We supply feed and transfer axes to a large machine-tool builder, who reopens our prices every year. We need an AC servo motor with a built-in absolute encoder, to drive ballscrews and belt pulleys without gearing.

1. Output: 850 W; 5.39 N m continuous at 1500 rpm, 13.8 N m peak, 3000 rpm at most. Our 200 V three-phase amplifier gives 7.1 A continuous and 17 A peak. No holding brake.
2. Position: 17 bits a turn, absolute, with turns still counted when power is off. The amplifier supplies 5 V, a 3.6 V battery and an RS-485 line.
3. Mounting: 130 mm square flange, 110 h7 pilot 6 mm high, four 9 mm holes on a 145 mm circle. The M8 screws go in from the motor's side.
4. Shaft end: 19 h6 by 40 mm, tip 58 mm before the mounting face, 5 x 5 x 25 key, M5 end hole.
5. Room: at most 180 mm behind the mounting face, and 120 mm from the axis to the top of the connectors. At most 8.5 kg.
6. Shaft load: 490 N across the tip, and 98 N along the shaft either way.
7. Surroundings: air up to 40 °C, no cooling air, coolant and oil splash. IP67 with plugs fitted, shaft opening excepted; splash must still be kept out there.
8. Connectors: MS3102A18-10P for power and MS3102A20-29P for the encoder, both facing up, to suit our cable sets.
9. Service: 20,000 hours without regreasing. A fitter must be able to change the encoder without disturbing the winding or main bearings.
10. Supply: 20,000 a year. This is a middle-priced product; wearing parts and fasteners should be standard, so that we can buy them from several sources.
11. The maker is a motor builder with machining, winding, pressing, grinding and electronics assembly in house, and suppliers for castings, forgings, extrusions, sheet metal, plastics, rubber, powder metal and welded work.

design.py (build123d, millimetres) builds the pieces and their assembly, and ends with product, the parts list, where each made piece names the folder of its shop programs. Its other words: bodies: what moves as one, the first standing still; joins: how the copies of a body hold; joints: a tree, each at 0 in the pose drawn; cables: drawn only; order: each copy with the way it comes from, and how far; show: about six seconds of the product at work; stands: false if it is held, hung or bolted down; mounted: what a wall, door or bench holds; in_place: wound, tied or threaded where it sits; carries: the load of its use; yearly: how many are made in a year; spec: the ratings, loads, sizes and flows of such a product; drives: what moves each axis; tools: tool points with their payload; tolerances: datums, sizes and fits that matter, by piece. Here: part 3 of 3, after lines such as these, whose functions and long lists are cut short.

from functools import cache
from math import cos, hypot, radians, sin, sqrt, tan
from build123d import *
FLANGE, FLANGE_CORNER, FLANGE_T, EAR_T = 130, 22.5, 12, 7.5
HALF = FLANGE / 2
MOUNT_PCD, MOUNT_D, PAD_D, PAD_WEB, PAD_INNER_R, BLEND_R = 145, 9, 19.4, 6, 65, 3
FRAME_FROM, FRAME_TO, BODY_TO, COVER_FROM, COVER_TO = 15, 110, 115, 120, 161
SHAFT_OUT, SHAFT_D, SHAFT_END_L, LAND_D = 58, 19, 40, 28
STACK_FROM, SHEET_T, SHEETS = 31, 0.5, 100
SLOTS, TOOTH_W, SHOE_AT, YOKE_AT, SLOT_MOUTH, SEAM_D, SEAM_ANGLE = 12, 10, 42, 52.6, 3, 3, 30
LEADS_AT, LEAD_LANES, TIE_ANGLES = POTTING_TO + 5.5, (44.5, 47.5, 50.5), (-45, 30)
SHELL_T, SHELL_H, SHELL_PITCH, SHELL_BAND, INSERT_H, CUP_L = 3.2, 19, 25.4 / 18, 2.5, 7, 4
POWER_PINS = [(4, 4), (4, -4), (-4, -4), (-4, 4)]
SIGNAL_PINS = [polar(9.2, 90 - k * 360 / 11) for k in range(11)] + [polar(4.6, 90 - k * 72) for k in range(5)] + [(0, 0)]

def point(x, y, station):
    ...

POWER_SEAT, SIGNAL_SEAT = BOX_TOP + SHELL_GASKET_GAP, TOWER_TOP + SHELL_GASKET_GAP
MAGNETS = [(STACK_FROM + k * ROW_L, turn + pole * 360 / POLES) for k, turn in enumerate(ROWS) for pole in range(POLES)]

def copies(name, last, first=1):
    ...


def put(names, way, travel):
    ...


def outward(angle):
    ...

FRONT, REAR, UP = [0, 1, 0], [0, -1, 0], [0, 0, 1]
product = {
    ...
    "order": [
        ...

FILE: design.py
        {"group": "stator", "steps": [
            {"put": ["Lamination-1"]},
            *[put(sheet, REAR, 5) for sheet in copies("Lamination", SHEETS, 2)],
            put(copies("Slot liner", SLOTS), REAR, 60),
            put("End insulator-1", FRONT, 8),
            put("@terminals", REAR, 8),
            {"put": copies("Coil", SLOTS), "in_place": "wound"},
            put("Link board-1", REAR, 10),
            {"put": ["Potting-1"], "in_place": "poured"}]},
        put("@stator", REAR, 95),
        # The power side is wired while the frame is still open at both ends: the leads are soldered above the box, then drawn back, laid and tied
        put("Box gasket-1", UP, 10),
        put("Terminal box-1", UP, 15),
        put(copies("Box screw", 4), UP, 30),
        put("Power gasket-1", UP, 10),
        *[put(part, UP, 30) for part in ("Lock washer-1", "Earth lug-1", "Lock washer-2", "Earth screw-1")],
        put(["Power receptacle-1", "Power insert-1", *copies("Power contact", len(POWER_PINS))], UP, 20),
        put(copies("Bonding washer", 4), UP, 22),
        put(copies("Receptacle screw", 4), UP, 32),
        {"put": copies("Lead tie", len(TIE_ANGLES)), "in_place": "tied"},
        # The magnets are glued and banded unmagnetised; the magnetiser takes the rotor by its keyway
        {"group": "rotor", "steps": [
            {"put": ["Shaft-1"]},
            put("Spring pin-1", UP, 10),
            put("Core key-1", UP, 10),
            put("Rotor core-1", REAR, 105),
            put("Rotor core-2", REAR, 80),
            *[put(f"Magnet-{k + 1}", outward(turn), 15) for k, (_, turn) in enumerate(MAGNETS)],
            *[{"put": [band], "in_place": "wound"} for band in copies("Rotor band", 2)],
            put("Balance weight-1", FRONT, 12), put("Balance weight-2", REAR, 12),
            put("Rear bearing outer ring-1, Rear bearing inner ring-1", REAR, 45)]},
        {"group": "retainer", "steps": [{"put": ["Retainer-1"]}, put("Lip seal-1", FRONT, 12), put("Retainer O-ring-1", REAR, 10)]},
        {"group": "front end", "steps": [
            {"put": ["Front sleeve-1"]},
            put("Front bracket-1", REAR, 32),  # each sleeve stands in the die, and its bracket is cast round it
            put("Front bearing outer ring-1, Front bearing inner ring-1", FRONT, 32),
            put("Front O-ring-1", REAR, 15),
            put("@rotor", REAR, 90),
            put("Circlip-1", FRONT, 68),
            put("Shim-1", FRONT, 68),
            put("@retainer", FRONT, 68),
            put(copies("Retainer screw", 4), FRONT, 20)]},
        put("@front end", FRONT, 125),
        put(copies("Spring washer", 4), FRONT, 15),
        put(copies("Frame bolt", 4), FRONT, 32),
        {"group": "rear end", "steps": [{"put": ["Rear sleeve-1"]}, put("Rear bracket-1", REAR, 22), put("Wave washer-1", FRONT, 22), put("Rear O-ring-1", FRONT, 20)]},
        put("@rear end", REAR, 45),
        put(copies("Spring washer", 8, 5), REAR, 10),
        put(copies("Frame bolt", 8, 5), REAR, 25),
        {"group": "barrier", "steps": [{"put": ["Heat barrier-1"]}, put("Barrier O-ring-1", FRONT, 10)]},
        put("@barrier", REAR, 28),
        {"group": "board", "steps": [{"put": ["Encoder board-1"]}, put("Photodiode array-1", FRONT, 8), put("Harness socket-1", REAR, 8)]},
        # The disc is centred to 0.005 under a microscope, its zero over the hub's notch, and so is the turn magnet's north. The board is shifted on its screws
        # until all three tracks read true, and locked. Then the encoder is run against a master, and stores its error table
        {"group": "encoder", "steps": [
            {"put": ["Encoder body-1"]},
            put("Encoder bearing outer ring-1, Encoder bearing inner ring-1", REAR, 15),
            put("Preload shim-1", REAR, 10),
            put("Encoder bearing outer ring-2, Encoder bearing inner ring-2", REAR, 15),
            put("Encoder LED-1", FRONT, 15),
            put("Encoder hub-1", REAR, 16),
            put("Code disc-1", REAR, 8),
            put("Turn magnet-1", REAR, 8),
            put(copies("Spacer", 3), REAR, 10),
            put("@board", REAR, 10),
            put(copies("Board screw", 3), REAR, 20),
            put("Encoder leaf-1", FRONT, 8),
            put(copies("Leaf screw", 2), FRONT, 10)]},
        put("@encoder", REAR, 30),
        put("Lock washer-3", REAR, 12),  # the pin turns the hub, either way; the screw only holds it on its shoulder
        put("Hub screw-1", REAR, 24),
        put(copies("Wing screw", 2), REAR, 40),
        # The harness is soldered to its receptacle on the bench, and made up with the cover; at the motor it is only plugged in
        {"group": "cover", "steps": [
            {"put": ["Encoder cover-1"]},
            put("Signal gasket-1", UP, 10),
            put(["Signal receptacle-1", "Signal insert-1", *copies("Signal contact", len(SIGNAL_PINS))], UP, 20),
            put(copies("Receptacle washer", 4), UP, 22),
            put(copies("Receptacle screw", 8, 5), UP, 32)]},
        put("Cover gasket-1", REAR, 35),
        put("Harness plug-1", REAR, 8),
        put("@cover", REAR, 35),
        put(copies("Cover screw", 4), REAR, 58),
        # Key, pin and notch bring the disc's zero within 2 degrees of a pole. At the final test direct current from U to V locks the rotor,
        # and the encoder stores what it then reads as its commutation offset
        put("Warning label-1", REAR, 10),
        put("Rating plate-1", UP, 10),
        put("Key-1", UP, 10),
    ],
    "show": [{"move": {"shaft": 90}, "seconds": 0.7}, {"move": {"shaft": 180}, "seconds": 0.7}, {"move": {"shaft": -180}, "seconds": 1.4},
             {"move": {"shaft": 1080}, "seconds": 3.2, "steady": True}],
    "carries": [{"on": ["Shaft-1"], "newtons": 490}],
    "stands": False, "mounted": ["Front bracket-1"],
    # IP67 holds with sealed plugs on both receptacles, and not for the shaft's opening
    "spec": {"size": [FLANGE, SHAFT_OUT + COVER_TO, HALF + POWER_SEAT + SHELL_T + SHELL_H], "grams": 7600, "volts": 200, "watts": 850, "ip": 67,
             "mates": [["Front bracket-1", f"PCD {MOUNT_PCD}"], ["Shaft-1", "M5"]],
             "loads": [{"on": "Shaft-1", "newtons": 490, "way": [0, 0, -1], "at": point(0, 0, -SHAFT_OUT)},
                       {"on": "Shaft-1", "newtons": 98, "way": REAR, "at": point(0, 0, -SHAFT_OUT)}, {"joint": "shaft", "newton_metres": 13.8}]},
}
